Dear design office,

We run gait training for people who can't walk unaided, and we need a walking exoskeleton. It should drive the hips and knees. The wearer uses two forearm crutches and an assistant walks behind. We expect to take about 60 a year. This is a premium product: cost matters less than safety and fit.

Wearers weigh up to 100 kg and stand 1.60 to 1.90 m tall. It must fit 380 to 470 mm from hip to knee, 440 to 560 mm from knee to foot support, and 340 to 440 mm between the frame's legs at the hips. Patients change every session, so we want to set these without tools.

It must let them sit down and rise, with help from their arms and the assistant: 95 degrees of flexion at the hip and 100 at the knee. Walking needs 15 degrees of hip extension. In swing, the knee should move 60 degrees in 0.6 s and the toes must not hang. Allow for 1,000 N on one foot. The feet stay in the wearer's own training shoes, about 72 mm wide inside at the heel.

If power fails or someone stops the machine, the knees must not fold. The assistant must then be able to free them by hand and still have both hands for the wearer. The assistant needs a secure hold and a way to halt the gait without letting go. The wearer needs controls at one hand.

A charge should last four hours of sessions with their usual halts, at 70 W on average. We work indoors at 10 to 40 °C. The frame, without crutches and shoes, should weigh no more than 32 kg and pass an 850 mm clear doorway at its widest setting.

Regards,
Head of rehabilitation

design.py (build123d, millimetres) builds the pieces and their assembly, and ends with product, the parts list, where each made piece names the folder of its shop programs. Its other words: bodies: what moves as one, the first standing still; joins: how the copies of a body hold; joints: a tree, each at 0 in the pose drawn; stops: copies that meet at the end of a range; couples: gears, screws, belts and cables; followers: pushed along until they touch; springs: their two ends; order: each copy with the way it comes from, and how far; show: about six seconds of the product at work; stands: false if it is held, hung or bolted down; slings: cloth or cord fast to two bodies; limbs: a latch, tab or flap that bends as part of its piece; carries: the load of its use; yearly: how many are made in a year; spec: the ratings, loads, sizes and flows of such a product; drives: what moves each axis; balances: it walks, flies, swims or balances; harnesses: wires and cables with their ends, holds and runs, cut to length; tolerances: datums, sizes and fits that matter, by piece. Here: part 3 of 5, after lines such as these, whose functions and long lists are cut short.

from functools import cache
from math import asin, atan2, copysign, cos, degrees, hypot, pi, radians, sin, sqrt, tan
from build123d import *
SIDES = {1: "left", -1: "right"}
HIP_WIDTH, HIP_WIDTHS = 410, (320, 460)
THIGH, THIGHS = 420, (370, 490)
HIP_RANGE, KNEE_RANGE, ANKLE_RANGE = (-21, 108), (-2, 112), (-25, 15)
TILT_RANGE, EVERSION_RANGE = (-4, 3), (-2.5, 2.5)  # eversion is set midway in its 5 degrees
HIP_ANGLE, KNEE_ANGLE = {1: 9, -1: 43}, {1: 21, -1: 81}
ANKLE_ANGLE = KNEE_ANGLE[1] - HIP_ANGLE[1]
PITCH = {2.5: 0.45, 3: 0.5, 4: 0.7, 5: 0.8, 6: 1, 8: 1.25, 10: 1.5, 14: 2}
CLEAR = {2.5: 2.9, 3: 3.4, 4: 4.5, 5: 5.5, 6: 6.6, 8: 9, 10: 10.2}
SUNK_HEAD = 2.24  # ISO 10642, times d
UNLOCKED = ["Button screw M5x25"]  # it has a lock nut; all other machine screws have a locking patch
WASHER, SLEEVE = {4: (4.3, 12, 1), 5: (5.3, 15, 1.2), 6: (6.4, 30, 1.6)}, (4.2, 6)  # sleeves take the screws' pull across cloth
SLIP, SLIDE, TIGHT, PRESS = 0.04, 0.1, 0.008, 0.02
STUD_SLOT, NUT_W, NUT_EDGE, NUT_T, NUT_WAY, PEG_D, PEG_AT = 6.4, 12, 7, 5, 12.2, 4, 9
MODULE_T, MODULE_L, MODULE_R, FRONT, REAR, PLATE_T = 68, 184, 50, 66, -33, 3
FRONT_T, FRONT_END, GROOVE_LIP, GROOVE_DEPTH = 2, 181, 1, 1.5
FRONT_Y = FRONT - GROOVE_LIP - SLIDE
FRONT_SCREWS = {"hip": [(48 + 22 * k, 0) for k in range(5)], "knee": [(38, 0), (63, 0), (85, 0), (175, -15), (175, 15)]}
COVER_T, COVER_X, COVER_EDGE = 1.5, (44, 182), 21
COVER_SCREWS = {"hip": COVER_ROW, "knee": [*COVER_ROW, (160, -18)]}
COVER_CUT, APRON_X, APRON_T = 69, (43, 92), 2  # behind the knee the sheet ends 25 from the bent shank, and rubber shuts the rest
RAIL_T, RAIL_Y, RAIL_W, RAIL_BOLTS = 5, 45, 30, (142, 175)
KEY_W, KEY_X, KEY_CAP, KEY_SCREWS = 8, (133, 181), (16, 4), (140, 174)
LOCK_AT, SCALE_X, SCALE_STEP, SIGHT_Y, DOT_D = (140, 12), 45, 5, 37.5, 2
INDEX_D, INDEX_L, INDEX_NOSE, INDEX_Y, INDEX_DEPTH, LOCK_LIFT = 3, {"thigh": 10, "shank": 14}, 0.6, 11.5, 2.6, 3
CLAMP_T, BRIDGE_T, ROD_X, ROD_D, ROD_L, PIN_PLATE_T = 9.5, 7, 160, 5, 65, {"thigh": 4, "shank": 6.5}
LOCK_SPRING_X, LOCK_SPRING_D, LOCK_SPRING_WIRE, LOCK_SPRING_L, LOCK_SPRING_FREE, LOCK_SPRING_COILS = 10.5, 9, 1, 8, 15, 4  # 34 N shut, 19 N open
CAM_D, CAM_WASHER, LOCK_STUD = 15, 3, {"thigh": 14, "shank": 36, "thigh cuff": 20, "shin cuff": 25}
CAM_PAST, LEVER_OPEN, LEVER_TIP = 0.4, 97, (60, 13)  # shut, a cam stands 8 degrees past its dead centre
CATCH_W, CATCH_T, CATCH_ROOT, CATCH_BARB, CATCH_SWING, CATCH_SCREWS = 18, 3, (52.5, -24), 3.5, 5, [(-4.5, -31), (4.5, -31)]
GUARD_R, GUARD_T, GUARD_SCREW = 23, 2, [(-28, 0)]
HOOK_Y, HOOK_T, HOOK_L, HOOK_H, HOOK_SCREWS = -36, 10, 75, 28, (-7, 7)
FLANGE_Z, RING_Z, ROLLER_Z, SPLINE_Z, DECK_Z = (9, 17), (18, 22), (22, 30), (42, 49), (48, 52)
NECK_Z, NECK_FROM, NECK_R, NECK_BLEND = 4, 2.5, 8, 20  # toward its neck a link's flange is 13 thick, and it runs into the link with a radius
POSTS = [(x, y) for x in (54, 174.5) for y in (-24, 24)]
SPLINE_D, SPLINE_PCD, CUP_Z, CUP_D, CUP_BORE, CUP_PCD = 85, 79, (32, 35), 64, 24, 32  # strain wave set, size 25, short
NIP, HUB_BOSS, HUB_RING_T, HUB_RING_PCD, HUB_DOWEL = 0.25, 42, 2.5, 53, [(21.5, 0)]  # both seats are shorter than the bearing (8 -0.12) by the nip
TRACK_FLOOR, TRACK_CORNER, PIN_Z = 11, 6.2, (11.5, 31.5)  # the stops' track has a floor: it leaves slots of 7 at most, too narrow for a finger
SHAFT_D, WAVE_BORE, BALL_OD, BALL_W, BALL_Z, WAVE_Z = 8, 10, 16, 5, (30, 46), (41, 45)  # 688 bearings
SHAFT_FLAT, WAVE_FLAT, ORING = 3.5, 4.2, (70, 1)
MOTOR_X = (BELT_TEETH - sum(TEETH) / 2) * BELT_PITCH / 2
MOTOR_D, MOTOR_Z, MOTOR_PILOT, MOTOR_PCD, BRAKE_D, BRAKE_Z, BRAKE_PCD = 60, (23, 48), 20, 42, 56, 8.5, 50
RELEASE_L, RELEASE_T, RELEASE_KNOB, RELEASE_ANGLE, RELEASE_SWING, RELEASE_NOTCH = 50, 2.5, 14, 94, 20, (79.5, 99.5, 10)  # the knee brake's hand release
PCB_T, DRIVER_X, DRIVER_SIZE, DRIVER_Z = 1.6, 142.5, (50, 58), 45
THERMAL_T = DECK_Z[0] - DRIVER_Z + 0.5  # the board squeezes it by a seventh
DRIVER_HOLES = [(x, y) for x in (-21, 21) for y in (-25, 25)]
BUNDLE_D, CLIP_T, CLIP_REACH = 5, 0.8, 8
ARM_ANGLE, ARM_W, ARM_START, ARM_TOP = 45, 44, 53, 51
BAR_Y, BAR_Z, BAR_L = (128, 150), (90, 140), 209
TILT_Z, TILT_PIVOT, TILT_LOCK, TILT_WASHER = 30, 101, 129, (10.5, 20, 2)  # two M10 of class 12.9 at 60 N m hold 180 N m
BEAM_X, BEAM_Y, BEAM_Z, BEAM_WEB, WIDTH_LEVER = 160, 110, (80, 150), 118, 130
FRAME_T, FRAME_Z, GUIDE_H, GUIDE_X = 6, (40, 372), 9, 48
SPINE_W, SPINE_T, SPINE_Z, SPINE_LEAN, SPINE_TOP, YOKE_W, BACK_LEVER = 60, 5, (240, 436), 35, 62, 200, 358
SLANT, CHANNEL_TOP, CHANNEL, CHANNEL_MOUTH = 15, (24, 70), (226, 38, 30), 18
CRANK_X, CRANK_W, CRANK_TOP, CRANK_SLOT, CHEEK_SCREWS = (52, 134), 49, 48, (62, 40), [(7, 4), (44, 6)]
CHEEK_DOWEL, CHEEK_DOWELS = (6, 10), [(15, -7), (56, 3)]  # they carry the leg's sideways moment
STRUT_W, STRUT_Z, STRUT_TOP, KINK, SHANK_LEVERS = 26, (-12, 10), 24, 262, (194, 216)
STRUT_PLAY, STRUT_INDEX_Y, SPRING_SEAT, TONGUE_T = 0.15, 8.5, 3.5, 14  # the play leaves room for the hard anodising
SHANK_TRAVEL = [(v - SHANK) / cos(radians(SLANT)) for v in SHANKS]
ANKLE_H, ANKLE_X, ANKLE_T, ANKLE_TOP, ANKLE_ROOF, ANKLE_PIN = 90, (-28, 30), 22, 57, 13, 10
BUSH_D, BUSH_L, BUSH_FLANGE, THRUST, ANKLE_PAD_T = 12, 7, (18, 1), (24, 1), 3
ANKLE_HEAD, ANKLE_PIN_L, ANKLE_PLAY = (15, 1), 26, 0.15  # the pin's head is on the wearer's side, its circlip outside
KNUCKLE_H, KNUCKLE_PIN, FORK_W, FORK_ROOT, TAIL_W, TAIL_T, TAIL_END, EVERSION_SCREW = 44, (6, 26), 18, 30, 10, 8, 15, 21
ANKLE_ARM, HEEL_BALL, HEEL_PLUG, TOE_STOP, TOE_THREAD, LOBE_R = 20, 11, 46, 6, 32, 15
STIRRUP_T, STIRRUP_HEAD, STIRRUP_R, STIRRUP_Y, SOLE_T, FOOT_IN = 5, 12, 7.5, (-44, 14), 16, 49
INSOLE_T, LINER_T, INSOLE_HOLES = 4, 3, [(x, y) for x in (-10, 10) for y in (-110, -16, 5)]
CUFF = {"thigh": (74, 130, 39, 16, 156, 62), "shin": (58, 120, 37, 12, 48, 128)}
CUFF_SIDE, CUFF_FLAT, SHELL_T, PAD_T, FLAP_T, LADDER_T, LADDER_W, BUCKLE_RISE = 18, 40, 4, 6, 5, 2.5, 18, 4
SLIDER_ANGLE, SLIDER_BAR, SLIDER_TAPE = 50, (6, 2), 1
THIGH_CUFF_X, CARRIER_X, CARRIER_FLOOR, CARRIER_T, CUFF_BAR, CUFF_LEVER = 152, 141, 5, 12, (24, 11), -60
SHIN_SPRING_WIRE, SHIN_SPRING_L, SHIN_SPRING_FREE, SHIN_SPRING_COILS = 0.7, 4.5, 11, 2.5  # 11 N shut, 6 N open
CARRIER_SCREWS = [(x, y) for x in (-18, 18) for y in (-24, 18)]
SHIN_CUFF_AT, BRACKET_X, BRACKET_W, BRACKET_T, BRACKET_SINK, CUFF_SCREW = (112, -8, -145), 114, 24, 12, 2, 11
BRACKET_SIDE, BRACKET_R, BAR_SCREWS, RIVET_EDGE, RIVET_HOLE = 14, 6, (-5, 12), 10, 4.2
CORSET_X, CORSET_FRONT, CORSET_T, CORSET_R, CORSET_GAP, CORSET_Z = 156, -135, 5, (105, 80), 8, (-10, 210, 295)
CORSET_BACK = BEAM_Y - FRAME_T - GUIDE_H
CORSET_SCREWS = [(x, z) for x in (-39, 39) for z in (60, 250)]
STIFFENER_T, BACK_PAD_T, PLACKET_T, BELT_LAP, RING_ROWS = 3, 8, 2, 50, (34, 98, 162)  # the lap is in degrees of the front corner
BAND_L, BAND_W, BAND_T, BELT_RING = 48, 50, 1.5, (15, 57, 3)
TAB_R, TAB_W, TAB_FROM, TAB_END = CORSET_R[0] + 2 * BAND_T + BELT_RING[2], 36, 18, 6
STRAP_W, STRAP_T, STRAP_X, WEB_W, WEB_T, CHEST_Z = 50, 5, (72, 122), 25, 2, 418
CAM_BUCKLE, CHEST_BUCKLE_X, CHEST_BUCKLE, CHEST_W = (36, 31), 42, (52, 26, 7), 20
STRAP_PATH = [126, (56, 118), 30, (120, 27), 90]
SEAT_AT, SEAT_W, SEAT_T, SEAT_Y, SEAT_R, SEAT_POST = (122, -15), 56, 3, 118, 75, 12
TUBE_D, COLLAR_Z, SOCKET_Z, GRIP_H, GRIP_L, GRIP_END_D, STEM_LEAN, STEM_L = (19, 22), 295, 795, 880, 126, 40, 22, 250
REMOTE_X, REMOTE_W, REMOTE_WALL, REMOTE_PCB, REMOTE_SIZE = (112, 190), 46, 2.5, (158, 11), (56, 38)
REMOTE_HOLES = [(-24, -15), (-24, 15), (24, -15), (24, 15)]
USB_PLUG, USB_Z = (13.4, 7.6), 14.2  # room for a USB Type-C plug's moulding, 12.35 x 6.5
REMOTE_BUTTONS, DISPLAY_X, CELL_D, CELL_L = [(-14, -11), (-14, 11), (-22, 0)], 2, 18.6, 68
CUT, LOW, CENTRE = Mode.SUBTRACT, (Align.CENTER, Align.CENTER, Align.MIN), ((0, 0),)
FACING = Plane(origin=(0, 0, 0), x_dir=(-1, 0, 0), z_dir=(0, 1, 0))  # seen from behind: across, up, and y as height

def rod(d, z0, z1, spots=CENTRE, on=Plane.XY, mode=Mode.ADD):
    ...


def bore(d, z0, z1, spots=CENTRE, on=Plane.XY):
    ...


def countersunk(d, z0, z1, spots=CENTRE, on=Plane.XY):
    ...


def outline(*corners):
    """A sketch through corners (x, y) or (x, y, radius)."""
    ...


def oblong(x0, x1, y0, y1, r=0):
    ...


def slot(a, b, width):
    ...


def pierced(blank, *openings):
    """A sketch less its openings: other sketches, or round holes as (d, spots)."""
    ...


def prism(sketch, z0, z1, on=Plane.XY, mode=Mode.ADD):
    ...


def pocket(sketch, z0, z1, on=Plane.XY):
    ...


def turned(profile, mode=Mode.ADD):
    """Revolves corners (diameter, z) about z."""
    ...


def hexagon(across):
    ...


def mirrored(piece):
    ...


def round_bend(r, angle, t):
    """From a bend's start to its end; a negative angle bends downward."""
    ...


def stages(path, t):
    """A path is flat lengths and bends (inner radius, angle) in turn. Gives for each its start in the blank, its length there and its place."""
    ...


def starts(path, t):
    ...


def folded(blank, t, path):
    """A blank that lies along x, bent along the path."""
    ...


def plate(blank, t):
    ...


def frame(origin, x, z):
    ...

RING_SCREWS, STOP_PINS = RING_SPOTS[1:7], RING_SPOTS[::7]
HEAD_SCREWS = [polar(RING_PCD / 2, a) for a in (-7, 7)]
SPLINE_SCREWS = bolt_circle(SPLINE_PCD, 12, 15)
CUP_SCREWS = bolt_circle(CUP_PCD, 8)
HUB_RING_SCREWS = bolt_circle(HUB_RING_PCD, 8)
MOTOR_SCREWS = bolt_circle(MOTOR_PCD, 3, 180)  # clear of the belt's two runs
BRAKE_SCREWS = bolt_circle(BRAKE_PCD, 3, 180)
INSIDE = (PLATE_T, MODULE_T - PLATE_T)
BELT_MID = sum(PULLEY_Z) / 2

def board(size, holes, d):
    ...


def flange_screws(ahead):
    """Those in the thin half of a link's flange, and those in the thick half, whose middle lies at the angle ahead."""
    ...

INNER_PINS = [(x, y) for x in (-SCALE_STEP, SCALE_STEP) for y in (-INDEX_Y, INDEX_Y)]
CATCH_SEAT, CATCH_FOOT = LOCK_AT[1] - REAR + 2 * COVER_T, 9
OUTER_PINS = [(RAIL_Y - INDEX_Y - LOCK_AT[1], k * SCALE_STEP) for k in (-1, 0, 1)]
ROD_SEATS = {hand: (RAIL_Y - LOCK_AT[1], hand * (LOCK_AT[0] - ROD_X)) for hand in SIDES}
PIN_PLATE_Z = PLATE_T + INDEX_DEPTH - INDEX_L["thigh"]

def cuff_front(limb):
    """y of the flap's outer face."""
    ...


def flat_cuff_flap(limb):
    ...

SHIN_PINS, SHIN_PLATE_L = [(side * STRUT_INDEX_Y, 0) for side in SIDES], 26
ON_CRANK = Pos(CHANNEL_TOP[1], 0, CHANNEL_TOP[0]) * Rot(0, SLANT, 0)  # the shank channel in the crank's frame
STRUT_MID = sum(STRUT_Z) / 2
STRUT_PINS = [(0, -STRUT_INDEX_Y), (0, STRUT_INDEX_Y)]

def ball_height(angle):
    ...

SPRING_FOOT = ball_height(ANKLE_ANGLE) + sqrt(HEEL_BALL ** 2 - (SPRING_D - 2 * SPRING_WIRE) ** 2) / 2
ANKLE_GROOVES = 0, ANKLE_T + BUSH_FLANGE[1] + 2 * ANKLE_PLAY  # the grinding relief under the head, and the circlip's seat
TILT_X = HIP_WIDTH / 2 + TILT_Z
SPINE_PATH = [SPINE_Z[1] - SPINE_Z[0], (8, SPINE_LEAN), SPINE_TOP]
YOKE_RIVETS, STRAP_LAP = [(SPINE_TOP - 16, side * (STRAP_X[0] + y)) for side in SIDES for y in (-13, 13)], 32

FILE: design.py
def flat_belt_fastener():
    """Hook tape and loop tape between the belt's two layers, shut, as one piece"""
    path, t = [4, (CORSET_R[0] + BAND_T, BELT_LAP)], BELT_RING[2]
    return oblong(0, starts(path, t)[-1], -BAND_W / 2, BAND_W / 2), t, path


def make_belt_fastener():
    return folded(*flat_belt_fastener())


def flat_belt_tab():
    """Stiffens the end of each lowest belt, where the hand pulls it."""
    path = [TAB_END, (TAB_R, BELT_LAP - TAB_FROM), TAB_END]
    return oblong(0, starts(path, BAND_T)[-1], -TAB_W / 2, TAB_W / 2, 5), BAND_T, path


def make_belt_tab():
    return folded(*flat_belt_tab())


def flat_corset_placket():
    return oblong(-BAND_L / 2, BAND_L / 2, *CORSET_Z[:2], 8), PLACKET_T


def make_corset_placket():
    return plate(*flat_corset_placket())


def flat_ring_band():
    """A flat loop round the bars of two rings; its ends meet underneath."""
    path = [BAND_L / 2 - 0.5, (BELT_RING[2] / 2, 180), BAND_L, (BELT_RING[2] / 2, 180), BAND_L / 2 - 0.5]
    return oblong(0, starts(path, BAND_T)[-1], -BAND_W / 2, BAND_W / 2), BAND_T, path


def make_ring_band():
    return folded(*flat_ring_band())


def make_belt_ring():
    width, height, wire = BELT_RING
    with BuildPart() as part:
        with BuildSketch(Plane.XZ):
            with Locations((width / 2, 0)):
                Circle(wire / 2)
        sweep(path=oblong(-width / 2, width / 2, -height / 2, height / 2, wire).wire())
    return part.part


def flat_back_pad(t):
    return oblong(-72, 72, 15, 280, 30), t


def make_corset_stiffener():
    with BuildPart() as part:
        prism(flat_back_pad(STIFFENER_T)[0], 0, STIFFENER_T)
        countersunk(4, 0, STIFFENER_T, CORSET_SCREWS)
    return part.part


def make_back_pad():
    return plate(*flat_back_pad(BACK_PAD_T))


def flat_belly_pad():
    return oblong(-50, 50, 0, 200, 25), 10


def make_belly_pad():
    return plate(*flat_belly_pad())


def strap_blank(side, width, x, r):
    """A strip that runs outward from the yoke to the chest as it crosses the shoulder."""
    line = [(0, STRAP_X[0], r), (x[0], STRAP_X[0], 0), (x[1], STRAP_X[1] - 16, 0), (x[2], STRAP_X[1], 0), (x[-1], STRAP_X[1], r)]
    return outline(*[(a, side * b - width / 2, c) for a, b, c in line], *[(a, side * b + width / 2, c) for a, b, c in line[::-1]])


def flat_shoulder_strap(side):
    x = starts(STRAP_PATH, STRAP_T)
    holes = [(a - SPINE_TOP + STRAP_LAP, b) for a, b in YOKE_RIVETS if b * side < 0]
    return pierced(strap_blank(-side, STRAP_W, [STRAP_LAP + 4, *x[1:]], 12), (6, holes)), STRAP_T, STRAP_PATH


@cache
def make_left_shoulder_strap():
    return folded(*flat_shoulder_strap(1))


def make_right_shoulder_strap():
    return mirrored(make_left_shoulder_strap())


def flat_shoulder_webbing(side):
    """Sewn along the padded strap; its tail hangs below the buckle."""
    first, (r0, a0), middle, (r1, a1), down = STRAP_PATH
    path = [first - STRAP_LAP - 1, (r0 + STRAP_T, a0), middle, (r1 + STRAP_T, a1), down + 110]
    return strap_blank(-side, WEB_W, [3, *starts(path, WEB_T)[1:]], 2), WEB_T, path


@cache
def make_left_shoulder_webbing():
    return folded(*flat_shoulder_webbing(1))


def make_right_shoulder_webbing():
    return mirrored(make_left_shoulder_webbing())


SPINE = frame((0, BEAM_Y - FRAME_T, SPINE_Z[0]), (0, 0, 1), (0, -1, 0))
STRAP = SPINE * stages(SPINE_PATH, SPINE_T)[2][2] * Pos(SPINE_TOP - STRAP_LAP, 0, SPINE_T)
_, CHEST_Y, STRAP_END = (STRAP * stages(STRAP_PATH, STRAP_T)[-1][2]).position
CAM_BUCKLE_Z = STRAP_END - CAM_BUCKLE[0] / 2 - 6


def flat_side_webbing(side):
    """From the cam buckle round the ribs, down to the corset."""
    r = CORSET_X - STRAP_X[1]
    path = [16, (r, 90), CORSET_BACK - CORSET_R[1] - CHEST_Y - STRAP_T - WEB_T - r]
    x, top, low = starts(path, WEB_T), CAM_BUCKLE_Z, CORSET_Z[2] - 38
    return outline((0, -side * (top - 16)), (x[3], -side * (low - 16)), (x[3], -side * (low + 16)), (0, -side * (top + 16))), WEB_T, path


@cache
def make_left_side_webbing():
    return folded(*flat_side_webbing(1))


def make_right_side_webbing():
    return mirrored(make_left_side_webbing())


def flat_chest_strap(side):
    """From the shoulder webbing to its half of the buckle."""
    ends = side * (STRAP_X[1] + WEB_W / 2), CHEST_BUCKLE_X + side * (CHEST_BUCKLE[0] / 2 - 9)
    return oblong(*sorted(-x for x in ends), -CHEST_W / 2, CHEST_W / 2, 2), WEB_T


def make_left_chest_strap():
    return plate(*flat_chest_strap(1))


def make_right_chest_strap():
    return plate(*flat_chest_strap(-1))


def make_chest_buckle_socket():
    length, width, t = CHEST_BUCKLE
    with BuildPart() as part:
        prism(oblong(-length / 2, 8, -width / 2, width / 2, 3), 0, t)
        pocket(oblong(-14, 8, -10.2, 10.2), 1.3, t - 1.3)
        pocket(oblong(-22, -18, -CHEST_W / 2, CHEST_W / 2, 1), 0, t)
        bore(14, 0, t, [(-5, side * (width / 2 + 2)) for side in (-1, 1)])
    return part.part


def make_chest_buckle_plug():
    length, width, t = CHEST_BUCKLE
    prong = [(9, 10), (-1, 10), (-1, 12), (-8, 12), (-13, 7.5), (9, 7.5)]
    with BuildPart() as part:
        prism(oblong(8, length / 2, -width / 2, width / 2, 2), 0, t)
        for side, x in ((-1, 12), (1, 19)):
            prism(outline(*[(a, side * b) for a, b in prong]), 1.5, t - 1.5)
            pocket(oblong(x, x + 4, -CHEST_W / 2, CHEST_W / 2, 1), 0, t)
    return part.part


def make_cam_buckle():
    """The webbing runs through it along x and lies on z = 0; the cam is shut on it."""
    length, width = CAM_BUCKLE
    with BuildPart() as part:
        prism(oblong(-length / 2, length / 2, -width / 2, width / 2, 3), -STRAP_T, WEB_T + 4)
        pocket(oblong(-length, length, -WEB_W / 2 - 0.3, WEB_W / 2 + 0.3), 0, WEB_T + 4)
        prism(outline((-9, WEB_T - 0.4), (-3, WEB_T - 0.4), (1, WEB_T + 2), (15, WEB_T + 2), (15, WEB_T + 4), (-9, WEB_T + 4)), 1 - width / 2, width / 2 - 1, Plane.XZ)
    return part.part


def flat_chest_strap_tail():
    return oblong(-CHEST_W / 2, CHEST_W / 2, -105, CHEST_W / 2, 2), WEB_T


def make_chest_strap_tail():
    return plate(*flat_chest_strap_tail())


def make_webbing_buckle(length, width, t):
    with BuildPart() as part:
        prism(oblong(-length / 2, length / 2, -width / 2, width / 2, 3), 0, t)
        for side in (-1, 1):
            pocket(oblong(side * length * 0.1, side * (length / 2 - t / 2 - 1), -width / 2 + 2.5, width / 2 - 2.5, 1), 0, t)
    return part.part


SEAT_ENDS = {side: (Rot(-HIP_ANGLE[side], 0, 0) * Pos(0, -SEAT_AT[1], -SEAT_AT[0])).position for side in SIDES}


def flat_seat_strap():
    """From the left hip module round behind the wearer to the right one"""
    edge = SEAT_W / 2
    legs = [SEAT_Y - SEAT_R - SEAT_ENDS[side].Y + edge for side in SIDES]
    path = [legs[0], (SEAT_R - SEAT_T, 90), HIP_WIDTH - 2 * SEAT_R, (SEAT_R - SEAT_T, 90), legs[1]]
    end, step = starts(path, SEAT_T)[-1], (SEAT_ENDS[-1].Z - SEAT_ENDS[1].Z) / 2
    eyes = [(edge, step), (end - edge, -step)]
    return pierced(slot(*eyes, SEAT_W), (SEAT_POST + 0.2, eyes)), SEAT_T, path


POST_PROFILE = [(0, -2), (SEAT_POST + 6, -2), (SEAT_POST + 6, 0), (SEAT_POST + 0.04, 0), (SEAT_POST + 0.04, PLATE_T), (SEAT_POST - 0.2, PLATE_T + 0.5),
                (SEAT_POST - 0.2, PLATE_T + SEAT_T), (0, PLATE_T + SEAT_T)]


def make_seat_strap_post():
    """Its flange lies behind the inner plate"""
    with BuildPart() as part:
        turned(POST_PROFILE)
        bore(6, POST_PROFILE[0][1], PLATE_T + SEAT_T)
    return part.part


def make_seat_strap():
    return folded(*flat_seat_strap())


# ================================================================ Crutches
def make_crutch_tip():
    with BuildPart() as part:
        turned([(0, 0), (42, 0, 3), (42, 14, 3), (31, 26, 8), (29, 54, 2), (TUBE_D[0], 54), (TUBE_D[0], 14), (0, 14)])
    return part.part


def make_crutch_collar():
    with BuildPart() as part:
        rod(TUBE_D[1] + 4, COLLAR_Z, COLLAR_Z + 18)
        bore(TUBE_D[0], 0, GRIP_H)
        bore(TUBE_D[1], COLLAR_Z + 4, GRIP_H)
    return part.part


def make_crutch_upper_tube():
    with BuildPart() as part:
        rod(TUBE_D[1], COLLAR_Z + 4, GRIP_H - 25)
        bore(TUBE_D[0] + 0.1, 0, GRIP_H)
        bore(6.5, -TUBE_D[1], 0, [(0, COLLAR_Z + 60 + 22 * k) for k in range(10)], Plane.YZ)
    return part.part


def make_crutch_lower_tube():
    with BuildPart() as part:
        rod(TUBE_D[0], 14, COLLAR_Z + 160)
        rod(6.3, -TUBE_D[1] / 2 - 2, 0, [(0, COLLAR_Z + 126)], Plane.YZ)  # spring pin
        bore(TUBE_D[0] - 2.6, 0, GRIP_H)
    return part.part

def make_crutch_handle():
    """Origin where the grip's axis meets the tube's."""
    stem, arm = Plane(Rot(0, -STEM_LEAN, 0)), [(36, 0)]
    wings = Plane(stem.location * Plane.XZ.location)
    with BuildPart() as part:
        with BuildPart():  # forearm cuff
            prism(slot(arm[0], (90, 0), 92), 130, STEM_L + 10, stem)
            pocket(slot(arm[0], (90, 0), 82), 130, STEM_L + 10, stem)
            prism(outline((-14, 132), (-2, 140), (66, 190, 30), (70, STEM_L + 4, 30), (-14, STEM_L - 4)), -50, 50, wings, Mode.INTERSECT)
            pocket(slot((38, STEM_L - 42), (42, STEM_L - 30), 24), -50, 50, wings)
        loft([stem.offset(z) * oblong(x0, x1, -y, y, r) for z, x0, x1, y, r in ((-4, -13, 13, 12, 8), (80, -12, 6, 13, 6), (175, -11.5, -4, 15, 3))])
        turned([(0, SOCKET_Z - GRIP_H), (28, SOCKET_Z - GRIP_H), (35, -14), (35, 10, 8), (0, 14)])
        rod(30, 0, GRIP_L - 10, on=Plane.YZ)
        rod(GRIP_END_D, GRIP_L - 14, GRIP_L, on=Plane.YZ)
        fillet(part.edges().filter_by(GeomType.CIRCLE).filter_by(lambda e: abs(e.radius - GRIP_END_D / 2) < 0.01), 3)
        prism(outline((10, -48), (42, -10), (10, -10)), -4, 4, Plane.XZ)
        bore(TUBE_D[1], SOCKET_Z - GRIP_H, -25)
        bore(CELL_D + 0.4, GRIP_L - CELL_L - 0.3, GRIP_L, on=Plane.YZ)
        bore(2.3, -GRIP_END_D, -11, [(GRIP_L - 7, 0)])  # drilled at assembly, in the control crutch only
    return part.part


def remote_form():
    with BuildPart() as part:
        prism(oblong(-REMOTE_W / 2, REMOTE_W / 2, -REMOTE_W / 2, REMOTE_W / 2, 7), *REMOTE_X, Plane.YZ)
        fillet(part.faces().sort_by(Axis.X)[-1].edges(), 2)
    return part.part


REMOTE_POSTS = [(REMOTE_PCB[0] + x, y) for x, y in REMOTE_HOLES]
REMOTE_SEAM, REMOTE_IN = REMOTE_PCB[1] + PCB_T, REMOTE_W / 2 - REMOTE_WALL


def charging_port():
    width, height = USB_PLUG
    pocket(oblong(-width / 2, width / 2, USB_Z - height / 2, USB_Z + height / 2, 1.5), REMOTE_X[1] - REMOTE_WALL - 1, REMOTE_X[1], Plane.YZ)


def make_controller_case():
    with BuildPart() as part:
        add(remote_form())
        pocket(oblong(GRIP_L + 1, 299, -99, 99), REMOTE_SEAM - 0.2, 99)
        pocket(oblong(-REMOTE_IN, REMOTE_IN, -REMOTE_IN, 40, 5), GRIP_L + 3, REMOTE_X[1] - REMOTE_WALL, Plane.YZ)
        rod(8, -REMOTE_IN - 1, REMOTE_PCB[1], REMOTE_POSTS)
        bore(2.3, REMOTE_PCB[1] - 10, REMOTE_PCB[1], REMOTE_POSTS)
        bore(GRIP_END_D + 0.2, REMOTE_X[0], GRIP_L, on=Plane.YZ)
        bore(12, GRIP_L, GRIP_L + 3, on=Plane.YZ)
        bore(CLEAR[3], -REMOTE_W, 0, [(GRIP_L - 7, 0)])
        charging_port()
    return part.part


def make_controller_lid():
    with BuildPart() as part:
        add(remote_form())
        prism(oblong(GRIP_L + 1.3, 299, -99, 99), REMOTE_SEAM, 99, mode=Mode.INTERSECT)
        pocket(oblong(-REMOTE_IN, REMOTE_IN, 0, REMOTE_IN, 5), GRIP_L + 3, REMOTE_X[1] - REMOTE_WALL, Plane.YZ)
        rod(8, REMOTE_SEAM, REMOTE_IN + 1, REMOTE_POSTS)
        bore(CLEAR[3], 0, 99, REMOTE_POSTS)
        bore(6, REMOTE_SEAM + 4, 99, REMOTE_POSTS)
        bore(5, REMOTE_IN - 1, 99, [(REMOTE_PCB[0] + x, y) for x, y in REMOTE_BUTTONS])
        pocket(oblong(REMOTE_PCB[0] + DISPLAY_X - 4, REMOTE_PCB[0] + DISPLAY_X + 4, -12, 12, 1), REMOTE_IN - 1, 99)
        charging_port()
    return part.part


def make_crutch_board():
    return board(REMOTE_SIZE, REMOTE_HOLES, 3.2)


# ================================================================ Standard parts
KEY_SIZE = {3: 2.5, 4: 3, 5: 4, 6: 5, 8: 6, 10: 8}
CAP_HEAD = {3: 5.5, 4: 7, 5: 8.5, 6: 10, 8: 13, 10: 16}
BUTTON_HEAD = {3: 5.7, 4: 7.6, 5: 9.5, 6: 10.5}


def make_screw(kind, d, length):
    with BuildPart() as part:
        head = {"Cap": lambda: [(d, 0), (CAP_HEAD[d], 0), (CAP_HEAD[d], d)],
                "Button": lambda: [(d, 0), (BUTTON_HEAD[d], 0), (BUTTON_HEAD[d], 0.1 * d), (1.45 * d, 0.4 * d), (0.85 * d, 0.55 * d)],
                "Countersunk": lambda: [(d, (1 - SUNK_HEAD) * d / 2), (SUNK_HEAD * d, 0)],
                "Tapping": lambda: [(d, 0), (5.5, 0), (5.5, 1.4), (3.6, 2.4)],
                "Set": lambda: [(d, 0)]}[kind]()
        tip = [(0.6, -length), (d, 0.8 * d - length)] if kind == "Tapping" else [(0.8 * d, -length), (d, 0.1 * d - length)]
        top = head[-1][1]
        turned([(0, -length), *tip, *head, (0, top)])
        pocket(hexagon(KEY_SIZE[d] if kind == "Cap" else d / 2 if kind == "Set" else round(d * 1.3) / 2), top - 0.4 * d, top)
    return part.part


def make_nut(d, across, height, collar=0):
    with BuildPart() as part:
        prism(hexagon(across), 0, height)
        if collar:
            turned([(0, height), (0.94 * across, height), (0.8 * across, height + collar), (0, height + collar)])
        bore(d, 0, height + collar)
    return part.part


def make_rivet(d, grip):
    with BuildPart() as part:
        head = [(d, 0), (1.75 * d, 0), (1.4 * d, 0.35 * d), (0.6 * d, 0.55 * d), (0, 0.6 * d)]
        turned([(a, -grip - z) for a, z in head[::-1]] + head)
    return part.part


def make_spacer(length):
    with BuildPart() as part:
        prism(hexagon(5.5), 0, length)
        rod(3, -5, 0)
        bore(3, length - 6.5, length)
    return part.part


CAM_Z = CAM_WASHER + CAM_D / 2
CAM_PIVOT = [(0, CAM_Z + LOCK_LIFT)]


def cam_and_handle():
    rod(CAM_D, -CAM_D / 2, CAM_D / 2, [(-CAM_PAST, CAM_Z)], Plane.XZ)
    prism(outline((0, 11), (24, 13, 40), (58, 8, 2), (*LEVER_TIP, 2), (24, 19, 50), (0, 17.5)), -6, 6, Plane.XZ)


def make_cam_lever(stud):
    """The origin is where its washer bears. A key turns the screw in the cam's pivot, so the handle needn't go round.
    Handle, washer and screw are one solid, shut"""
    with BuildPart() as part:
        rod(6, -stud, 0)
        rod(CAM_D + 1, 0, CAM_WASHER + 1)
        cam_and_handle()
        bore(6, CAM_Z + 5, 2 * CAM_Z)
        pocket(hexagon(3), CAM_Z + 2, 2 * CAM_Z)
    return part.part


def make_index_lever():
    with BuildPart() as part:
        cam_and_handle()
        bore(6 + SLIP, -CAM_D, CAM_D, CAM_PIVOT, Plane.XZ)
        pocket(oblong(-CAM_D, 3.2, -3.05, 3.05), 0, 2 * CAM_Z)
    return part.part


def make_index_lever_stud(limb):
    with BuildPart() as part:
        rod(6, -LOCK_STUD[limb], CAM_Z - 2)
        rod(5, 0, CAM_PIVOT[0][1])
        rod(6, -CAM_D / 2, CAM_D / 2, CAM_PIVOT, Plane.XZ)
        pocket(hexagon(3), CAM_PIVOT[0][1], 2 * CAM_Z)
    return part.part


def make_cable_clip():
    """The cable runs along x over the origin."""
    with BuildPart() as part:
        rod(BUNDLE_D + 2 * CLIP_T, -4, 4, [(0, BUNDLE_D / 2 + CLIP_T)], Plane.YZ)
        prism(outline((-4, -1), (4, -1), (4, CLIP_REACH + 4, 3), (-4, CLIP_REACH + 4, 3)), 0, 2 * CLIP_T)
        bore(BUNDLE_D, -4, 4, [(0, BUNDLE_D / 2 + CLIP_T)], Plane.YZ)
        bore(CLEAR[3], 0, 2 * CLIP_T, [(0, CLIP_REACH)])
    return part.part


# ================================================================ Where each copy goes, and in what order
PLACES, BODIES, SCREWS = {}, {"pelvis": []}, {}
JOINS, JOINTS, COUPLES, FOLLOWERS, DRIVES, SPRINGS, STOPS, SLINGS, LIMBS, ORDER = [], [], [], [], [], [], [], [], [], []
FLIP, UP, DOWN, HERE = Rot(180, 0, 0), (0, 0, 1), (0, 0, -1), (Location(),)
KINK_AT = (ON_CRANK * Pos(KINK, 0, STRUT_MID)).position
HIP_Z = ANKLE_H + (KINK_AT.X + ANKLE_TOP) * cos(radians(ANKLE_ANGLE)) + THIGH * cos(radians(HIP_ANGLE[1]))
PELVIS = Pos(0, 0, HIP_Z)
BEHIND = PELVIS * FACING.location


def point(at, *xyz):
    return [round(v, 4) for v in (at * Pos(*xyz)).position]


def way(at, xyz):
    return [round(v, 6) for v in (at * Pos(*xyz)).position - at.position]


def place(piece, body, at, spots=HERE):
    first = len(PLACES.setdefault(piece, []))
    PLACES[piece] += [at * spot for spot in spots]
    names = [f"{piece}-{first + k + 1}" for k in range(len(spots))]
    BODIES.setdefault(body, []).extend(names)
    return names


def step(steps, names, at, come, travel=90, **how):
    steps.append({"put": names, **({"from": way(at, come), "travel": travel} if steps and not how else how)})


def put(steps, piece, body, at, come=UP, spots=HERE, join=None, travel=90, **how):
    """Places copies and adds their step; come is the side they come from, in the frame at. Gives the name, or the names."""
    names = place(piece, body, at, spots)
    step(steps, names, at, come, travel, **how)
    JOINS.extend([name, *join] for name in names if join)
    return names[0] if spots is HERE else names


def put_unit(steps, parts, at, come, travel=90, first=Location()):
    names = [place(piece, body, at if k else at * first)[0] for k, (piece, body) in enumerate(parts)]
    step(steps, names, at, come, travel)
    return names


def put_group(steps, name, group, at, come, travel=120):
    ORDER.append({"group": name, "steps": group})
    step(steps, ["@" + name], at, come, travel)


def screws(steps, kind, d, length, body, at, z, spots=CENTRE, come=UP):
    piece = f"{kind} screw {d}x{length}" if kind == "Tapping" else f"{kind} screw M{d}x{length}"
    piece += ", thread lock" * (kind != "Tapping" and piece not in UNLOCKED)
    SCREWS[piece] = (kind, d, length)
    return put(steps, piece, body, at, come, [Pos(x, y, z) * (FLIP if come == DOWN else Location()) for x, y in spots], travel=length + 6)


def joint(name, kind, on, moves, at, axis, span=None, **more):
    JOINTS.append({"name": name, "type": kind, "on": on, "moves": moves, "at": point(at, 0, 0, 0), "axis": way(at, axis),
                   **({"range": [round(v, 2) for v in span]} if span else {}), **more})


def fit_drive(name, at, out, case, link, link_piece, neck_angle, scale_angle, hand):
    """at: the module's frame; out: the frame of the link on its hub; case, link: their bodies."""
    steps, shaft_steps, shaft, rotor, motor = [], [], f"{name} input", f"{name} rotor", at * Pos(MOTOR_X, 0)
    housing = put(steps, "Drive housing", case, at)
    put_unit(steps, [("Roller bearing outer ring", case), ("Roller bearing inner ring", link)], at, DOWN)
    ring = put(steps, "Stop ring", case, at, DOWN)
    pins = put(steps, "Stop pin", case, at, DOWN, [Pos(x, y, PIN_Z[0]) for x, y in STOP_PINS], (housing, "press"))
    screws(steps, "Countersunk", 3, 10, case, at, RING_Z[0], RING_SCREWS, DOWN)
    hub = put(steps, "Output hub", link, out, DOWN)
    put(steps, "Hub ring", link, out * Pos(0, 0, ROLLER_Z[1]))
    screws(steps, "Countersunk", 3, 8, link, out, ROLLER_Z[1] + HUB_RING_T, HUB_RING_SCREWS)
    put(steps, "Lip seal", case, at, DOWN, join=(ring, "press"))  # over the hub's chamfer
    put(steps, "Hub dowel", link, out * Pos(*HUB_DOWEL[0], FLANGE_Z[1] - 3), DOWN, join=(hub, "press"))
    cup = put(steps, "Flexspline", link, out)
    screws(steps, "Cap", 4, 12, link, out, CUP_Z[1], CUP_SCREWS)
    put(steps, "Circular spline", case, at)
    spindle = put(shaft_steps, "Input shaft", shaft, at)
    wave = put(shaft_steps, "Wave generator", shaft, at, join=(spindle, "press"))
    put(shaft_steps, "Wave spacer", shaft, at * Pos(0, 0, WAVE_Z[1]))
    for z, outer, come in zip(BALL_Z, (link, case), (DOWN, UP)):
        rings = put_unit(shaft_steps, [("Ball bearing outer ring", outer), ("Ball bearing inner ring", shaft)], at * Pos(0, 0, z), come)
        JOINS.append([rings[1], spindle, "press"])
    put_group(steps, f"{name} input shaft", shaft_steps, at, UP)
    put(steps, "Lid O-ring", case, at * Pos(0, 0, SPLINE_Z[1] + 0.4))
    put(steps, "Gear lid", case, at)
    screws(steps, "Cap", 3, 16, case, at, DECK_Z[1], SPLINE_SCREWS)
    by = put_unit(steps, [("Motor stator", case), ("Motor rotor", rotor)], motor, DOWN)
    screws(steps, "Button", 3, 8, case, motor, DECK_Z[1], MOTOR_SCREWS)
    unit = {"at": at, "hand": hand, "motor": by[0], "body": case, "steps": steps}
    if "knee" in name:
        release = f"{name} release"
        lever, unit["brake"], _ = put_unit(steps, [("Brake release", release), ("Brake magnet", case), ("Brake disc", rotor)], motor, DOWN, first=Rot(0, 0, -hand * RELEASE_ANGLE))
        unit["release"] = dict(name=release, kind="hinge", on=case, moves=release, at=motor * Pos(0, 0, BRAKE_Z), axis=(0, 0, hand), span=(0, RELEASE_SWING), holds_by=[lever, unit["brake"]])
        screws(steps, "Cap", 3, 20, case, motor, BRAKE_Z, BRAKE_SCREWS, DOWN)
    pulleys = []
    for piece, body, on in (("Gear pulley", shaft, at), ("Motor pulley", rotor, motor)):
        pulleys.append(put(steps, piece, body, on))
        screws(steps, "Set", 3, 8, body, on * FACING.location, SHAFT_FLAT + 8, [(0, BELT_MID)])
    belt = put(steps, "Timing belt", case, at, in_place="wound")
    for (x, y), pin in zip(STOP_PINS, pins):
        put(steps, "Stop buffer", case, at * Pos(x, y), DOWN, join=(pin, "press"))
    unit["encoder"] = put(steps, "Encoder head", case, at, DOWN)
    screws(steps, "Countersunk", 3, 16, case, at, FLANGE_Z[0] + 3, HEAD_SCREWS, DOWN)
    put(steps, "Thermal pad", case, at * Pos(DRIVER_X, 0, DECK_Z[0] - THERMAL_T), DOWN, join=(housing, "glue"))
    unit["driver"] = put(steps, "Driver board", case, at * Pos(DRIVER_X, 0, DRIVER_Z) * FLIP)
    screws(steps, "Button", 3, 8, case, at * Pos(DRIVER_X, 0), DRIVER_Z - PCB_T, DRIVER_HOLES, DOWN)
    link_steps = []
    unit["link"] = put(link_steps, link_piece, link, out)
    put(link_steps, "Encoder scale", link, out * Rot(0, 0, scale_angle), join=(unit["link"], "glue"))  # its zero is taught against a stop
    put_group(steps, f"{name} link", link_steps, at, DOWN)
    for length, z, spots in zip((16, 20), (FLANGE_Z[0], NECK_Z), flange_screws(neck_angle)):
        screws(steps, "Countersunk", 5, length, link, out, z, spots, DOWN)
    sense = (0, 0, hand)  # the link turns this way in the module when the knee bends, and against it when the hip does
    unit["gearing"] = [(shaft, "hinge", case, shaft, at, sense if "knee" in name else (0, 0, -hand)), (rotor, "hinge", case, rotor, motor, sense)]
    COUPLES.append({"follows": shaft, "drive": name, "ratio": -100, "between": [wave, cup], "unit": True})
    COUPLES.append({"follows": rotor, "drive": shaft, "between": pulleys[::-1], "belt": belt})
    DRIVES.append({"joint": name, "by": by, "rated": 40, "peak": 80, "speed": 183, "brake": "knee" in name})  # 0.5 and 1 N m x 120 x 0.67
    return unit


def fit_thigh_side(side, hip, knee, outer):
    """The two plates of one face of a thigh, and the rail that joins them."""
    steps, word, come = [], "outer" if outer else "inner", DOWN if outer else UP
    for unit, name in ((hip, "hip"), (knee, "knee")):
        at, hand, body = unit["at"], unit["hand"], unit["body"]
        face = at * (Pos(0, 0, MODULE_T) if outer else FLIP)  # z out of the plate
        track = at * Pos(0, hand * RAIL_Y) * (Pos(0, 0, INSIDE[1]) * FLIP if outer else Pos(0, 0, INSIDE[0]))  # z into the module
        unit[word] = put(steps, f"{SIDES[side].title()} {name} {word} plate", body, at * Pos(0, 0, INSIDE[1] * outer), UP if outer else DOWN)
        put(steps, "Knee axis cap" if outer and unit is knee else "Axis cap", body, face, join=(unit[word], "press"))
        if outer:
            put(steps, "Belt guard", body, at, DOWN)
            screws(steps, "Tapping", 2.9, 9.5, body, at, MODULE_T, GUARD_SCREW)
        if unit is hip:
            spots = [(x, 0) for x in RAIL_BOLTS]
            unit[word + " rail"] = put(steps, "Thigh rail", body, track)
            screws(steps, "Button", 6, 16, body, track, -PLATE_T, spots, DOWN)
            put(steps, "Lock nut M6", body, track, UP, [Pos(x, y, RAIL_T) for x, y in spots])
            if outer:
                put(steps, "Hip hook", body, at * frame((0, hand * HOOK_Y, MODULE_T), UP, (0, 1, 0)), (1, 0, 0))
                screws(steps, "Button", 5, 12, body, at, INSIDE[1], [(x, hand * HOOK_Y) for x in HOOK_SCREWS], come)
            else:
                put(steps, "Seat strap post", body, at * Pos(SEAT_AT[0], hand * SEAT_AT[1], PLATE_T) * FLIP, DOWN, join=(unit[word], "press"))
        else:
            unit["key"] = put(steps, "Rail key", body, track)
            screws(steps, "Button", 5, 12, body, track, -PLATE_T, [(x, 0) for x in KEY_SCREWS], DOWN)
            if not outer:
                unit["carrier at"] = at * Pos(CARRIER_X, 0) * Rot(0, 0, 90 - 90 * hand)
                unit["carrier"] = put(steps, "Cuff carrier", body, unit["carrier at"], DOWN)
                screws(steps, "Button", 4, 12, body, unit["carrier at"], PLATE_T, CARRIER_SCREWS)
    return steps


def fit_thigh_clamp(steps, s, knee):
    at, body, group = knee["at"] * Pos(LOCK_AT[0], knee["hand"] * LOCK_AT[1], INSIDE[1]) * Rot(0, 0, 90 * knee["hand"]), f"{s} thigh lock", []
    clamp = put(group, "Rail clamp", body, at)
    put(group, "Index pin", body, at, UP, [Pos(x, y, INDEX_DEPTH - RAIL_T - INDEX_L["thigh"]) for x, y in OUTER_PINS], (clamp, "press"))
    put(group, "Lock rod", body, at * Pos(*ROD_SEATS[knee["hand"]], PIN_PLATE_Z + PIN_PLATE_T["thigh"] - INSIDE[1]), DOWN, join=(clamp, "press"))
    spring = put(group, "Lock spring", body, at * Pos(LOCK_SPRING_X, 0, -LOCK_SPRING_L))
    SPRINGS.append({"copy": spring, "from": [body, point(at, LOCK_SPRING_X, 0, -LOCK_SPRING_L)], "to": [knee["body"], point(at, LOCK_SPRING_X, 0, 0)]})
    put_group(steps, body, group, at, DOWN)
    joint(body, "slide", knee["body"], body, at, DOWN, (0, LOCK_LIFT))


def fit_inner_pins(s, knee):
    at, body, group = knee["at"] * Pos(ROD_X, knee["hand"] * RAIL_Y, PIN_PLATE_Z), f"{s} thigh lock", []
    carrier = put(group, "Thigh pin plate", body, at)
    put(group, "Index pin", body, at, UP, [Pos(x, y) for x, y in INNER_PINS], (carrier, "press"))
    put_group(ORDER, f"{s} inner pins", group, at, DOWN, 30)
    screws(ORDER, "Countersunk", 3, 10, body, at, 0, come=DOWN)


def fit_rear_cover(steps, s, unit, name):
    at, hand, body, group = unit["at"], unit["hand"], unit["body"], []
    cover = at * frame((0, hand * COVER_EDGE, MODULE_T + COVER_T), (0, -hand, 0), DOWN)
    if name == "hip":
        put(steps, "Hip rear cover " + "AB"[hand < 0], body, cover, DOWN)
    else:
        sheet = put(group, "Rear cover " + "AB"[hand < 0], body, cover)
        apron = at * Pos(0, hand * (REAR - COVER_T + APRON_T / 2)) * Plane.XZ.location * Pos(0, 0, -APRON_T / 2)
        put(group, "Knee guard", body, apron, (0, 0, -hand), join=(sheet, "glue"))
        ORDER.append({"group": f"{s} knee rear", "steps": group})
        steps.append({"put": [f"@{s} knee rear"], "path": [way(at, (0, -3 * hand, 0)), way(at, (0, 0, 90))]})
    screws(steps, "Button", 3, 5, body, at, MODULE_T + COVER_T, [(x, hand * y) for x, y in COVER_SCREWS[name]])


def lever_parts(limb, lever, stud, washer):
    return [(f"{limb.capitalize()} lever{part}", body) for part, body in (("", lever), (" stud", stud), (" washer", washer))]


def fit_thigh_lever(steps, s, knee):
    """Only with its catch drawn back can the lever be raised; the spring then pushes the pins out of both rails."""
    lock, body, limb, (x, z) = f"{s} thigh lock", f"{s} thigh lever", f"{s} thigh catch", CATCH_ROOT
    at = knee["at"] * Pos(LOCK_AT[0], knee["hand"] * LOCK_AT[1], MODULE_T + COVER_T) * Rot(0, 0, -90 * knee["hand"])
    lever, _, washer = put_unit(steps, lever_parts("thigh", body, lock, knee["body"]), at, UP)
    catch = put(steps, "Lever catch", knee["body"], at, (1, 0, 0), travel=30)
    screws(steps, "Tapping", 2.9, 13, knee["body"], at * Plane.YZ.location, CATCH_SEAT + CATCH_FOOT, CATCH_SCREWS)
    LIMBS.append({"name": limb, "of": catch, "box": [[CATCH_SEAT, -CATCH_W, z + 1], [LEVER_TIP[0] + 2 * CATCH_T, CATCH_W, 2 * LEVER_TIP[1]]],
                  "at": point(at, x, 0, z + 1), "axis": way(at, (0, 1, 0)), "range": [0, CATCH_SWING]})
    joint(body, "hinge", lock, body, at * Pos(0, *CAM_PIVOT[0]), (0, -1, 0), (0, LEVER_OPEN), holds_by=[catch, lever], after={limb: CATCH_SWING})
    FOLLOWERS.append({"joint": lock, "between": [lever, washer], "toward": 1})


def fit_front_cover(steps, label, unit, name):
    at, hand, body, group = unit["at"], unit["hand"], unit["body"], []
    cover = at * frame((FRONT_END, hand * FRONT_Y, MODULE_T / 2), (-1, 0, 0), (0, -hand, 0))
    unit["front"] = put(group, f"{name.title()} front cover", body, cover)
    unit["guide"] = put(group, f"{name.title()} cable guide", body, at * Pos(0, 0, MODULE_T / 2) * Rot(90 - 90 * hand, 0, 0), (0, -1, 0))
    screws(group, "Tapping", 2.9, 9.5, body, cover, 0, [(FRONT_END - x, z) for x, z in FRONT_SCREWS[name]], DOWN)
    put_group(steps, f"{label} {name} front", group, at, DOWN)


def cuff_piece(limb, body, part):
    """The thigh's shell and pad are handed."""
    return f"{body if limb == 'thigh' else 'shin cuff'} {part}".capitalize()


def fit_cuff(limb, body, at):
    """A cuff less its pad, which covers the screws and goes in last."""
    (half, _, strap, bias, _, _), title, steps = CUFF[limb], limb.title(), []
    rows, front = (-strap, strap), at * frame((bias, cuff_front(limb), 0), (-1, 0, 0), (0, 1, 0))
    shell = put(steps, cuff_piece(limb, body, "shell"), body, at * frame((half, CUFF_SIDE, 0), (0, -1, 0), (-1, 0, 0)))
    flap = at * frame((-half - FLAP_T, CUFF_SIDE - bias - 2 * RIVET_EDGE, 0), (0, 1, 0), (1, 0, 0))
    ladder = at * frame((half + LADDER_T, CUFF_SIDE - 2 * RIVET_EDGE, 0), (0, 1, 0), (-1, 0, 0))
    flaps = put(steps, f"{title} cuff flap", body, flap, DOWN, [Pos(0, z) for z in (rows if limb == "shin" else (0,))])
    for piece, lift in (("Large washer M4", 0), ("Flap rivet", WASHER[4][2])):
        put(steps, piece, body, flap, DOWN, [Pos(RIVET_EDGE, z, -lift) * FLIP for z in rows], travel=20)
    if limb == "thigh":
        bend = flat_cuff_flap(limb)[2][1][0]
        seat = flap * Pos(2 * RIVET_EDGE, 0) * round_bend(bend, SLIDER_ANGLE, FLAP_T) * FLIP
        put(steps, "Flap slider", body, seat, UP, [Pos(0, z, SLIDER_TAPE) for z in rows], travel=20)
        put(steps, "Slider loop", body, seat, UP, [Pos(0.5, z) for z in rows], (flaps[0], "sew"), in_place="threaded")
    put(steps, "Ratchet buckle", body, front, UP, [Pos(0, z) for z in rows])
    for piece, depth in (("Spacer sleeve", FLAP_T), ("Large washer M4", FLAP_T + WASHER[4][2])):
        put(steps, piece, body, front, DOWN, [Pos(0, z, -depth) for z in rows], travel=20)
    screws(steps, "Button", 4, 10, body, front, -FLAP_T - WASHER[4][2], [(0, z) for z in rows], DOWN)
    put(steps, f"{title} ladder strap", body, ladder, spots=[Pos(0, z) for z in rows], in_place="threaded")
    put(steps, "Strap rivet", body, ladder, DOWN, [Pos(RIVET_EDGE, z) * FLIP for z in rows], travel=20)
    return steps, shell


def fit_cuff_pad(limb, body, at, shell):
    """It sticks on by hook and loop"""
    pad = at * frame((CUFF[limb][0] - SHELL_T, CUFF_SIDE, 0), (0, -1, 0), (-1, 0, 0))
    put(ORDER, cuff_piece(limb, body, "pad"), body, pad, (0, 1 if way(at, UP)[2] > 0 else -1, 0), join=(shell, "glue"), travel=CUFF[limb][1] + 8)


def fit_ankle(side, ankle):
    """The ankle block with the foot on it; ankle: its axis, with the shank's directions."""
    s, steps, level = SIDES[side], [], ankle * Rot(-ANKLE_ANGLE, 0, 0)
    block, foot, tappet = f"{s} ankle block", f"{s} foot", f"{s} heel ball"
    hinge, heel = ankle * Plane.YZ.location, ankle * Pos(0, ANKLE_ARM)
    stirrup, sole = level * frame((side * STIRRUP_T / 2, 0, STIRRUP_HEAD), DOWN, (-side, 0, 0)), level * Pos(-side * FOOT_IN, 0, -ANKLE_H)
    clevis = put(steps, "Ankle block", block, hinge)
    outward = hinge * Rot(0, 90 - 90 * side, 0)
    for piece, face in (("Ankle bush", outward), ("Inner ankle bush", outward * FLIP)):
        put(steps, piece, block, face * Pos(0, 0, ANKLE_T / 2), join=(clevis, "press"))
    bracket = put(steps, f"{s.title()} foot bracket", foot, stirrup, (1, 0, 0))
    put(steps, "Thrust washer", foot, hinge, (1, 0, 0), [Pos(0, 0, z) for z in (STIRRUP_T / 2, -STIRRUP_T / 2 - THRUST[1])], travel=50)
    head = outward * Pos(0, 0, -ANKLE_T / 2 - ANKLE_PLAY)
    pin = put(steps, "Ankle pin", foot, head, DOWN, join=(bracket, "press"))
    put(steps, "Ankle circlip", foot, head * Pos(0, 0, ANKLE_GROOVES[1]) * Rot(0, 0, 90), join=(pin, "snap"), travel=20)
    centre = heel * Pos(0, 0, ball_height(ANKLE_ANGLE))
    ball = put(steps, "Heel ball", tappet, centre)
    spring = put(steps, "Heel spring", block, heel * Pos(0, 0, SPRING_FOOT))
    put(steps, "Heel plug", block, heel * Pos(0, 0, HEEL_PLUG + 12))  # sets the spring's preload
    stop, = screws(steps, "Set", 10, 30, block, ankle, TOE_STOP + 30, [(0, -ANKLE_ARM)])
    steps[-1]["travel"] = ANKLE_TOP
    insole = put(steps, "Foot plate", foot, sole * Pos(0, 0, SOLE_T), DOWN, travel=40)
    screws(steps, "Countersunk", 4, 8, foot, sole, SOLE_T, INSOLE_HOLES, DOWN)
    put(steps, "Foot filler", foot, sole * Pos(0, 0, SOLE_T + INSOLE_T + STIRRUP_T / 2), UP, [Rot(0, 90 - 90 * side, 0) * Pos(0, 0, -STIRRUP_T / 2)], (insole, "glue"), 40)
    put(steps, "Foot liner", foot, sole * Pos(0, 0, SOLE_T + INSOLE_T + STIRRUP_T + LINER_T / 2), UP, [Rot(0, 90 - 90 * side, 0) * Pos(0, 0, -LINER_T / 2)], (bracket, "glue"), 40)
    joint(f"{s} ankle", "hinge", block, foot, ankle, (-1, 0, 0), [a - ANKLE_ANGLE for a in ANKLE_RANGE], holds_by=[ball, bracket])
    joint(tappet, "slide", block, tappet, centre, UP, [ball_height(a) - ball_height(ANKLE_ANGLE) for a in ANKLE_RANGE[::-1]])
    FOLLOWERS.append({"joint": tappet, "between": [ball, bracket], "toward": -1})
    SPRINGS.append({"copy": spring, "from": [tappet, point(heel, 0, 0, SPRING_FOOT)], "to": [block, point(heel, 0, 0, HEEL_PLUG)]})
    STOPS.extend({"joint": f"{s} ankle", "at": a - ANKLE_ANGLE, "between": [bracket, other]} for a, other in zip(ANKLE_RANGE, (clevis, stop)))
    return steps, clevis, sole


def fit_index_lock(steps, s, limb, guide, seat, turn):
    """On the shank channel or the cuff carrier. Raising the lever lets the spring lift the pins out of the bar. Gives the lever's stud."""
    lock, body, group = f"{s} {limb} lock", f"{s} {limb} lever", []
    spring = put(steps, "Lock spring", guide, seat * Pos(0, 0, -SPRING_SEAT), travel=20)
    carrier = put(group, "Shank pin plate", lock, seat)
    put(group, "Shank index pin", lock, seat, DOWN, [Pos(x, y, INDEX_L["shank"] - INDEX_DEPTH - CARRIER_FLOOR) * FLIP for x, y in STRUT_PINS], (carrier, "press"))
    put_group(steps, lock, group, seat, UP)
    cam = seat * Pos(0, 0, PIN_PLATE_T["shank"]) * Rot(0, 0, turn)
    lever, stud, washer = put_unit(steps, lever_parts(limb, body, guide, lock), cam, UP)
    joint(lock, "slide", guide, lock, seat, UP, (0, LOCK_LIFT))
    joint(body, "hinge", guide, body, cam * Pos(0, *CAM_PIVOT[0]), (0, -1, 0), (0, LEVER_OPEN), holds_by=[lever, washer])
    FOLLOWERS.append({"joint": lock, "between": [washer, lever], "toward": 1})
    SPRINGS.append({"copy": spring, "from": [guide, point(seat, 0, 0, -SPRING_SEAT)], "to": [lock, point(seat, 0, 0, LOCK_SPRING_L - SPRING_SEAT)]})
    return stud


def fit_shin_pins(steps, s, crank):
    upper, lock, roof, group = f"{s} upper shank", f"{s} shin cuff lock", crank * Pos(BRACKET_X, 0, CRANK_SLOT[1]), []
    spring = put(steps, "Shin lock spring", upper, roof, DOWN)
    carrier = put(group, "Shin pin plate", lock, roof * Pos(0, 0, -NUT_T))
    foot = CRANK_TOP - BRACKET_SINK + INDEX_DEPTH - INDEX_L["shank"]
    put(group, "Shank index pin", lock, crank, UP, [Pos(BRACKET_X + x, y, foot) for x, y in SHIN_PINS], (carrier, "press"))
    put_group(steps, lock, group, roof, DOWN)
    joint(lock, "slide", upper, lock, roof, DOWN, (0, LOCK_LIFT))
    SPRINGS.append({"copy": spring, "from": [lock, point(roof, 0, 0, 0)], "to": [upper, point(roof, 0, 0, SHIN_SPRING_L)]})


def fit_shank(side, crank, shank):
    """crank: the knee crank's frame; shank: the same place midway between the knees, with the product's axes tilted along the shank."""
    s, steps, strut = SIDES[side], [], crank * ON_CRANK
    upper, lower, block = f"{s} upper shank", f"{s} lower shank", f"{s} ankle block"
    ankle = shank * Pos(side * (HIP_WIDTH / 2 + KINK_AT.Z), 0, -KINK_AT.X - ANKLE_TOP)
    hinge, knuckle = ankle * Plane.YZ.location, ankle * Pos(0, 0, KNUCKLE_H) * Rot(90, 0, 0)
    channel = put(steps, "Shank channel", upper, strut)
    bar = put(steps, "Shank bar", lower, strut, (1, 0, 0), travel=CHANNEL[0])
    put(steps, "Shank nut plate", upper, strut * Pos(SHANK_LEVERS[0], 0, -CHANNEL[2] / 2), DOWN)
    lever = put(steps, "Cam lever M6x30", upper, strut * Pos(SHANK_LEVERS[1], 0, CHANNEL[2] / 2) * Rot(0, 0, -35 * side))
    stud = fit_index_lock(steps, s, "shank", upper, strut * Pos(SHANK_LEVERS[0], 0, CHANNEL[2] / 2), 180)
    joint(f"{s} shank length", "slide", upper, lower, strut * Pos(SHANK_LEVERS[0], 0, STRUT_MID), (1, 0, 0), SHANK_TRAVEL, holds_by=[channel, bar], after={f"{s} shank lever": LEVER_OPEN})
    STOPS.extend({"joint": f"{s} shank length", "at": round(v, 2), "between": [bar, other]} for v, other in zip(SHANK_TRAVEL, (lever, stud)))
    foot_steps, clevis, sole = fit_ankle(side, ankle)
    put_group(steps, f"{s} ankle", foot_steps, ankle, DOWN)
    put(steps, "Knuckle pin", lower, knuckle * Pos(0, 0, -KNUCKLE_PIN[1] / 2), join=(bar, "press"))
    backed_off = {}
    for word, way_out in (("outer", side), ("inner", -side)):  # tightened against each other, they lock eversion
        body, face = f"{s} {word} eversion screw", ankle * Pos(0, 0, EVERSION_SCREW) * Rot(0, 90 * way_out, 0)
        screw, = screws(steps, "Set", 6, 8, body, face, TAIL_T / 2 + 8)
        backed_off[body] = 450
        joint(body, "screw", block, body, face, UP, (0, backed_off[body]), pitch=PITCH[6])
    joint(f"{s} eversion", "hinge", lower, block, knuckle, (0, 0, side), EVERSION_RANGE, holds_by=[screw, bar], after=backed_off)
    STOPS.extend({"joint": f"{s} eversion", "at": a, "between": [bar, clevis]} for a in EVERSION_RANGE)
    put(steps, "Ankle pad", block, hinge * Pos(0, 0, -side * (ANKLE_T + ANKLE_PAD_T) / 2 - ANKLE_PAD_T / 2), (0, 0, -side), join=(clevis, "glue"), travel=30)
    return steps, sole

def fit_leg(side):
    """A leg on its width bar, still open on the inner side."""
    s, steps = SIDES[side], []
    thigh = PELVIS * Rot(-HIP_ANGLE[side], 0, 0)
    shank = thigh * Pos(0, 0, -THIGH) * Rot(KNEE_ANGLE[side], 0, 0)
    inner, outward = (side * HIP_WIDTH / 2, 0, 0), (side, 0, 0)
    arm, crank = PELVIS * frame(inner, (0, 1, 0), outward), shank * frame(inner, DOWN, outward)
    hip = fit_drive(f"{s} hip", thigh * frame(inner, DOWN, outward), arm, f"{s} upper thigh", f"{s} pelvis arm",
                    f"{s.title()} pelvis arm", side * ARM_ANGLE, -side * (90 + sum(HIP_RANGE) / 2), -side)
    knee = fit_drive(f"{s} knee", thigh * Pos(0, 0, -THIGH) * frame(inner, UP, outward), crank, f"{s} lower thigh", f"{s} upper shank",
                     f"{s.title()} knee crank", 0, side * (180 - sum(KNEE_RANGE) / 2), side)
    put_group(steps, f"{s} outer plates", fit_thigh_side(side, hip, knee, True), hip["at"], UP)
    fit_thigh_clamp(steps, s, knee)
    for unit, name in ((hip, "hip"), (knee, "knee")):
        put_group(steps, f"{s} {name} drive", unit["steps"], unit["at"], DOWN)
        screws(steps, "Countersunk", 4, 10, unit["body"], unit["at"], MODULE_T, POSTS)
        fit_rear_cover(steps, s, unit, name)
    fit_thigh_lever(steps, s, knee)
    bar = put(ORDER, "Width bar", f"{s} width bar", PELVIS * frame((0, BAR_Y[1] - SLIDE if side > 0 else BAR_Y[0], 0), outward, (0, -side, 0)), (1, 0, 0), travel=150)
    lever = put(ORDER, "Cam lever M6x30", "pelvis", BEHIND * Pos(-side * WIDTH_LEVER, sum(BAR_Z) / 2, BAR_Y[1] - SLIDE) * Rot(0, 0, -90))
    widths, lengths = [(w - HIP_WIDTH) / 2 for w in HIP_WIDTHS], [v - THIGH for v in THIGHS]
    joint(f"{s} hip width", "slide", "pelvis", f"{s} width bar", PELVIS * Pos(side * WIDTH_LEVER, sum(BAR_Y) / 2, sum(BAR_Z) / 2), outward, widths, holds_by=[lever, bar])
    joint(f"{s} hip tilt", "hinge", f"{s} width bar", f"{s} pelvis arm", PELVIS * Pos(side * TILT_X, BAR_Y[0], TILT_PIVOT), (0, -side, 0), TILT_RANGE,
          holds_by=[bar, hip["link"]])
    joint(f"{s} hip", "hinge", f"{s} pelvis arm", hip["body"], hip["at"] * Pos(0, 0, sum(ROLLER_Z) / 2), (0, 0, -side), [a - HIP_ANGLE[side] for a in HIP_RANGE])
    joint(f"{s} thigh length", "slide", hip["body"], knee["body"], knee["at"] * Pos(sum(KEY_X) / 2, side * RAIL_Y, MODULE_T / 2), (-1, 0, 0), lengths,
          holds_by=[knee["outer"], hip["outer rail"]], after={f"{s} thigh catch": CATCH_SWING, f"{s} thigh lever": LEVER_OPEN})  # the clamp presses these two together; the pins in both rails carry the weight
    STOPS.extend({"joint": f"{s} thigh length", "at": v, "between": [knee["key"], hip["outer rail"]]} for v in lengths)
    joint(f"{s} knee", "hinge", knee["body"], f"{s} upper shank", knee["at"] * Pos(0, 0, sum(ROLLER_Z) / 2), (0, 0, side), [a - KNEE_ANGLE[side] for a in KNEE_RANGE])
    for gear in hip["gearing"] + knee["gearing"]:
        joint(*gear)
    joint(**knee["release"])
    fit_shin_pins(steps, s, crank)
    shank_steps, sole = fit_shank(side, crank, shank)
    put_group(steps, f"{s} shank", shank_steps, crank * ON_CRANK, (1, 0, 0))
    cheeks = crank * ON_CRANK * Plane.XZ.location
    for come, z in ((UP, CRANK_W / 2 - CHEEK_DOWEL[1]), (DOWN, -CRANK_W / 2)):
        screws(steps, "Button", 6, 10, f"{s} upper shank", cheeks, come[2] * CRANK_W / 2, CHEEK_SCREWS, come)
        put(steps, "Cheek dowel", f"{s} upper shank", cheeks, come, [Pos(x, y, z) for x, y in CHEEK_DOWELS], (knee["link"], "press"), 20)
    put_group(ORDER, f"{s} leg", steps, PELVIS, (0, -1, 0))
    spots, face = [(-side * TILT_X, z) for z in (TILT_PIVOT, TILT_LOCK)], BEHIND * Pos(0, 0, BAR_Y[1] - SLIDE)
    put(ORDER, "Tilt washer", f"{s} pelvis arm", face, UP, [Pos(x, z) for x, z in spots], travel=20)
    screws(ORDER, "Cap", 10, 40, f"{s} pelvis arm", face, TILT_WASHER[2], spots)
    return {"hip": hip, "knee": knee, "arm": arm, "shank": shank, "crank": crank, "sole": sole}


def fit_nut_plate(body, at):
    steps = []
    nut = put(steps, "Nut plate", body, at)
    put(steps, "Guide pin", body, at * Pos(PEG_AT, 0), join=(nut, "press"))
    put_group(ORDER, f"{body} nut plate", steps, at, DOWN, 40)


def fit_clip(body, at):
    clip = put(ORDER, "Cable clip", body, at, travel=30)
    screws(ORDER, "Button", 3, 6, body, at, 2 * CLIP_T, [(0, CLIP_REACH)])
    return {"by": clip, "at": point(at, 0, 0, BUNDLE_D / 2 + CLIP_T), "along": way(at, (1, 0, 0))}
